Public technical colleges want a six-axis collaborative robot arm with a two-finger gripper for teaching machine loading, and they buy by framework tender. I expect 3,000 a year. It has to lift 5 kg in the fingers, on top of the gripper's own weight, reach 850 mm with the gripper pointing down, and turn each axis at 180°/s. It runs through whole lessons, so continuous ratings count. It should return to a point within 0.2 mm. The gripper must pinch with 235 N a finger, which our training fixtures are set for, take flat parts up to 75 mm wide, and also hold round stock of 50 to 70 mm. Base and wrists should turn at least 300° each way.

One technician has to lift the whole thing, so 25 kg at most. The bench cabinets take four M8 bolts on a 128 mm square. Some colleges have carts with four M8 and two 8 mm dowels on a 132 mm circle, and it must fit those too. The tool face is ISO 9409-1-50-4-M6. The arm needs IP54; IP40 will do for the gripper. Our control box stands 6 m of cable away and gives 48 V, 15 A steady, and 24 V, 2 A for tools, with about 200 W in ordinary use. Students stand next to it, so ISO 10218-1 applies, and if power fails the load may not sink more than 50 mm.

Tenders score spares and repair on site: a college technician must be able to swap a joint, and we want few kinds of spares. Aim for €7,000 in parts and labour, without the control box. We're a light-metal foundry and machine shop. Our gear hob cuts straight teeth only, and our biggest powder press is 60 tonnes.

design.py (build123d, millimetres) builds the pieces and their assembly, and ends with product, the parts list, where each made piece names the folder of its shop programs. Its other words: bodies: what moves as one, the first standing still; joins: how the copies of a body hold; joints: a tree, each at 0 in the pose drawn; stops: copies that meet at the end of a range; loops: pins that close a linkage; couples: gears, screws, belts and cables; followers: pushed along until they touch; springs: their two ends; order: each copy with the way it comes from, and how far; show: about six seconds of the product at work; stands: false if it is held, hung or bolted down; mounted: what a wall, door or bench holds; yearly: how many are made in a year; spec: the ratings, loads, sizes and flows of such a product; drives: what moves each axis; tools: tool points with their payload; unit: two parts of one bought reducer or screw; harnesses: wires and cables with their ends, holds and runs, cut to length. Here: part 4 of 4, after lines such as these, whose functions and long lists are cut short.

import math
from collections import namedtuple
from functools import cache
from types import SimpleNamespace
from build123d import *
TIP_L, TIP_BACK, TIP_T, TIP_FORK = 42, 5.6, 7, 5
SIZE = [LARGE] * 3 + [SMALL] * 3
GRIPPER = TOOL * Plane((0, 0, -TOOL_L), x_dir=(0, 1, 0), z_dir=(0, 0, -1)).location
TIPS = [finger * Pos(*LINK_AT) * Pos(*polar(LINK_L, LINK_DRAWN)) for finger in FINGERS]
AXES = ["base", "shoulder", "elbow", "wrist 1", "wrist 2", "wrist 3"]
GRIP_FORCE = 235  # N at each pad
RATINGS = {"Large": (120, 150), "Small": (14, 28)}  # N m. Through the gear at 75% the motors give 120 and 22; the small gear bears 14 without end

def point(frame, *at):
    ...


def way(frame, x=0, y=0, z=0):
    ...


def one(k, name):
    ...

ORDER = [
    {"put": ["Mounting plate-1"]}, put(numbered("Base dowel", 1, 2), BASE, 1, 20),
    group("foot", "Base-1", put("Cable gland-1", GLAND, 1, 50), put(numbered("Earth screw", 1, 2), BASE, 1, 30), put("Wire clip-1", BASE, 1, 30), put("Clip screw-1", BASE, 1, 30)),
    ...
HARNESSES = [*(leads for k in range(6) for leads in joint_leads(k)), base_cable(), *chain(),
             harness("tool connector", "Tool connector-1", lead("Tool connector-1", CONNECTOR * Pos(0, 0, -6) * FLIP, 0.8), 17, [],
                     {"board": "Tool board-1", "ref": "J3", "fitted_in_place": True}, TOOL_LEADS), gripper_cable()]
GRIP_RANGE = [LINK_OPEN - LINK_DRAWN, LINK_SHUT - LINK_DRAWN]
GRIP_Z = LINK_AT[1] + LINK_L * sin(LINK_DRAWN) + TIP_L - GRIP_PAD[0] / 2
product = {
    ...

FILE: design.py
    "drives": [
        *({"joint": AXES[k], "by": [one(k, "stator"), one(k, "rotor")], "rated": RATINGS[j.name][0], "peak": RATINGS[j.name][1], "speed": 180, "brake": True}
          for k, j in enumerate(SIZE)),
        {"joint": "grip", "by": ["Gripper motor-1", "Lead screw-1"], "rated": 14, "peak": 27, "speed": 80},
    ],
    "tools": [{"on": "Tool flange-1", "at": point(GRIPPER, 0, 0, GRIP_Z), "payload_kg": 5}],
    "harnesses": HARNESSES,
    "order": ORDER,
    "show": [
        {"move": {"grip": GRIP_RANGE[0]}, "seconds": 0.5},
        {"move": {"shoulder": -12, "elbow": -22, "wrist 1": 34}, "seconds": 1},
        {"move": {"grip": GRIP_RANGE[1] - 8}, "seconds": 0.5},
        {"move": {"shoulder": 10, "elbow": 10, "wrist 1": -20}, "seconds": 0.8},
        {"move": {"base": 100, "shoulder": 15, "elbow": 25, "wrist 1": 30, "wrist 2": -70, "wrist 3": 180}, "seconds": 1.4},
        {"move": {"base": 130, "shoulder": -25, "elbow": 0, "wrist 1": 25, "wrist 2": 0, "wrist 3": 90}, "seconds": 1.1},
        {"move": {"grip": GRIP_RANGE[0]}, "seconds": 0.5},
        {"move": {**{axis: 0 for axis in AXES}, "grip": 0}, "seconds": 1.4},
    ],
    "spec": {"grams": 18400 + 1000 + 1200,  # arm, gripper, and the mounting plate as estimated
             "volts": 48, "watts": 200, "ip": 54,  # the arm's; the gripper takes 24 V and is IP40
             "loads": [*({"joint": axis, "newton_metres": RATINGS[j.name][1]} for axis, j in zip(AXES, SIZE)),
                       *({"on": f"Fingertip-{n}", "newtons": GRIP_FORCE, "way": way(tip, x=1), "at": point(tip, -TIP_BACK, TIP_L - 5)} for n, tip in enumerate(TIPS, 1))],
             "mates": [["Tool flange-1", "PCD 50"], ["Base-1", "PCD 132"]]},
    "stands": False,
    "mounted": ["Mounting plate-1"],
}
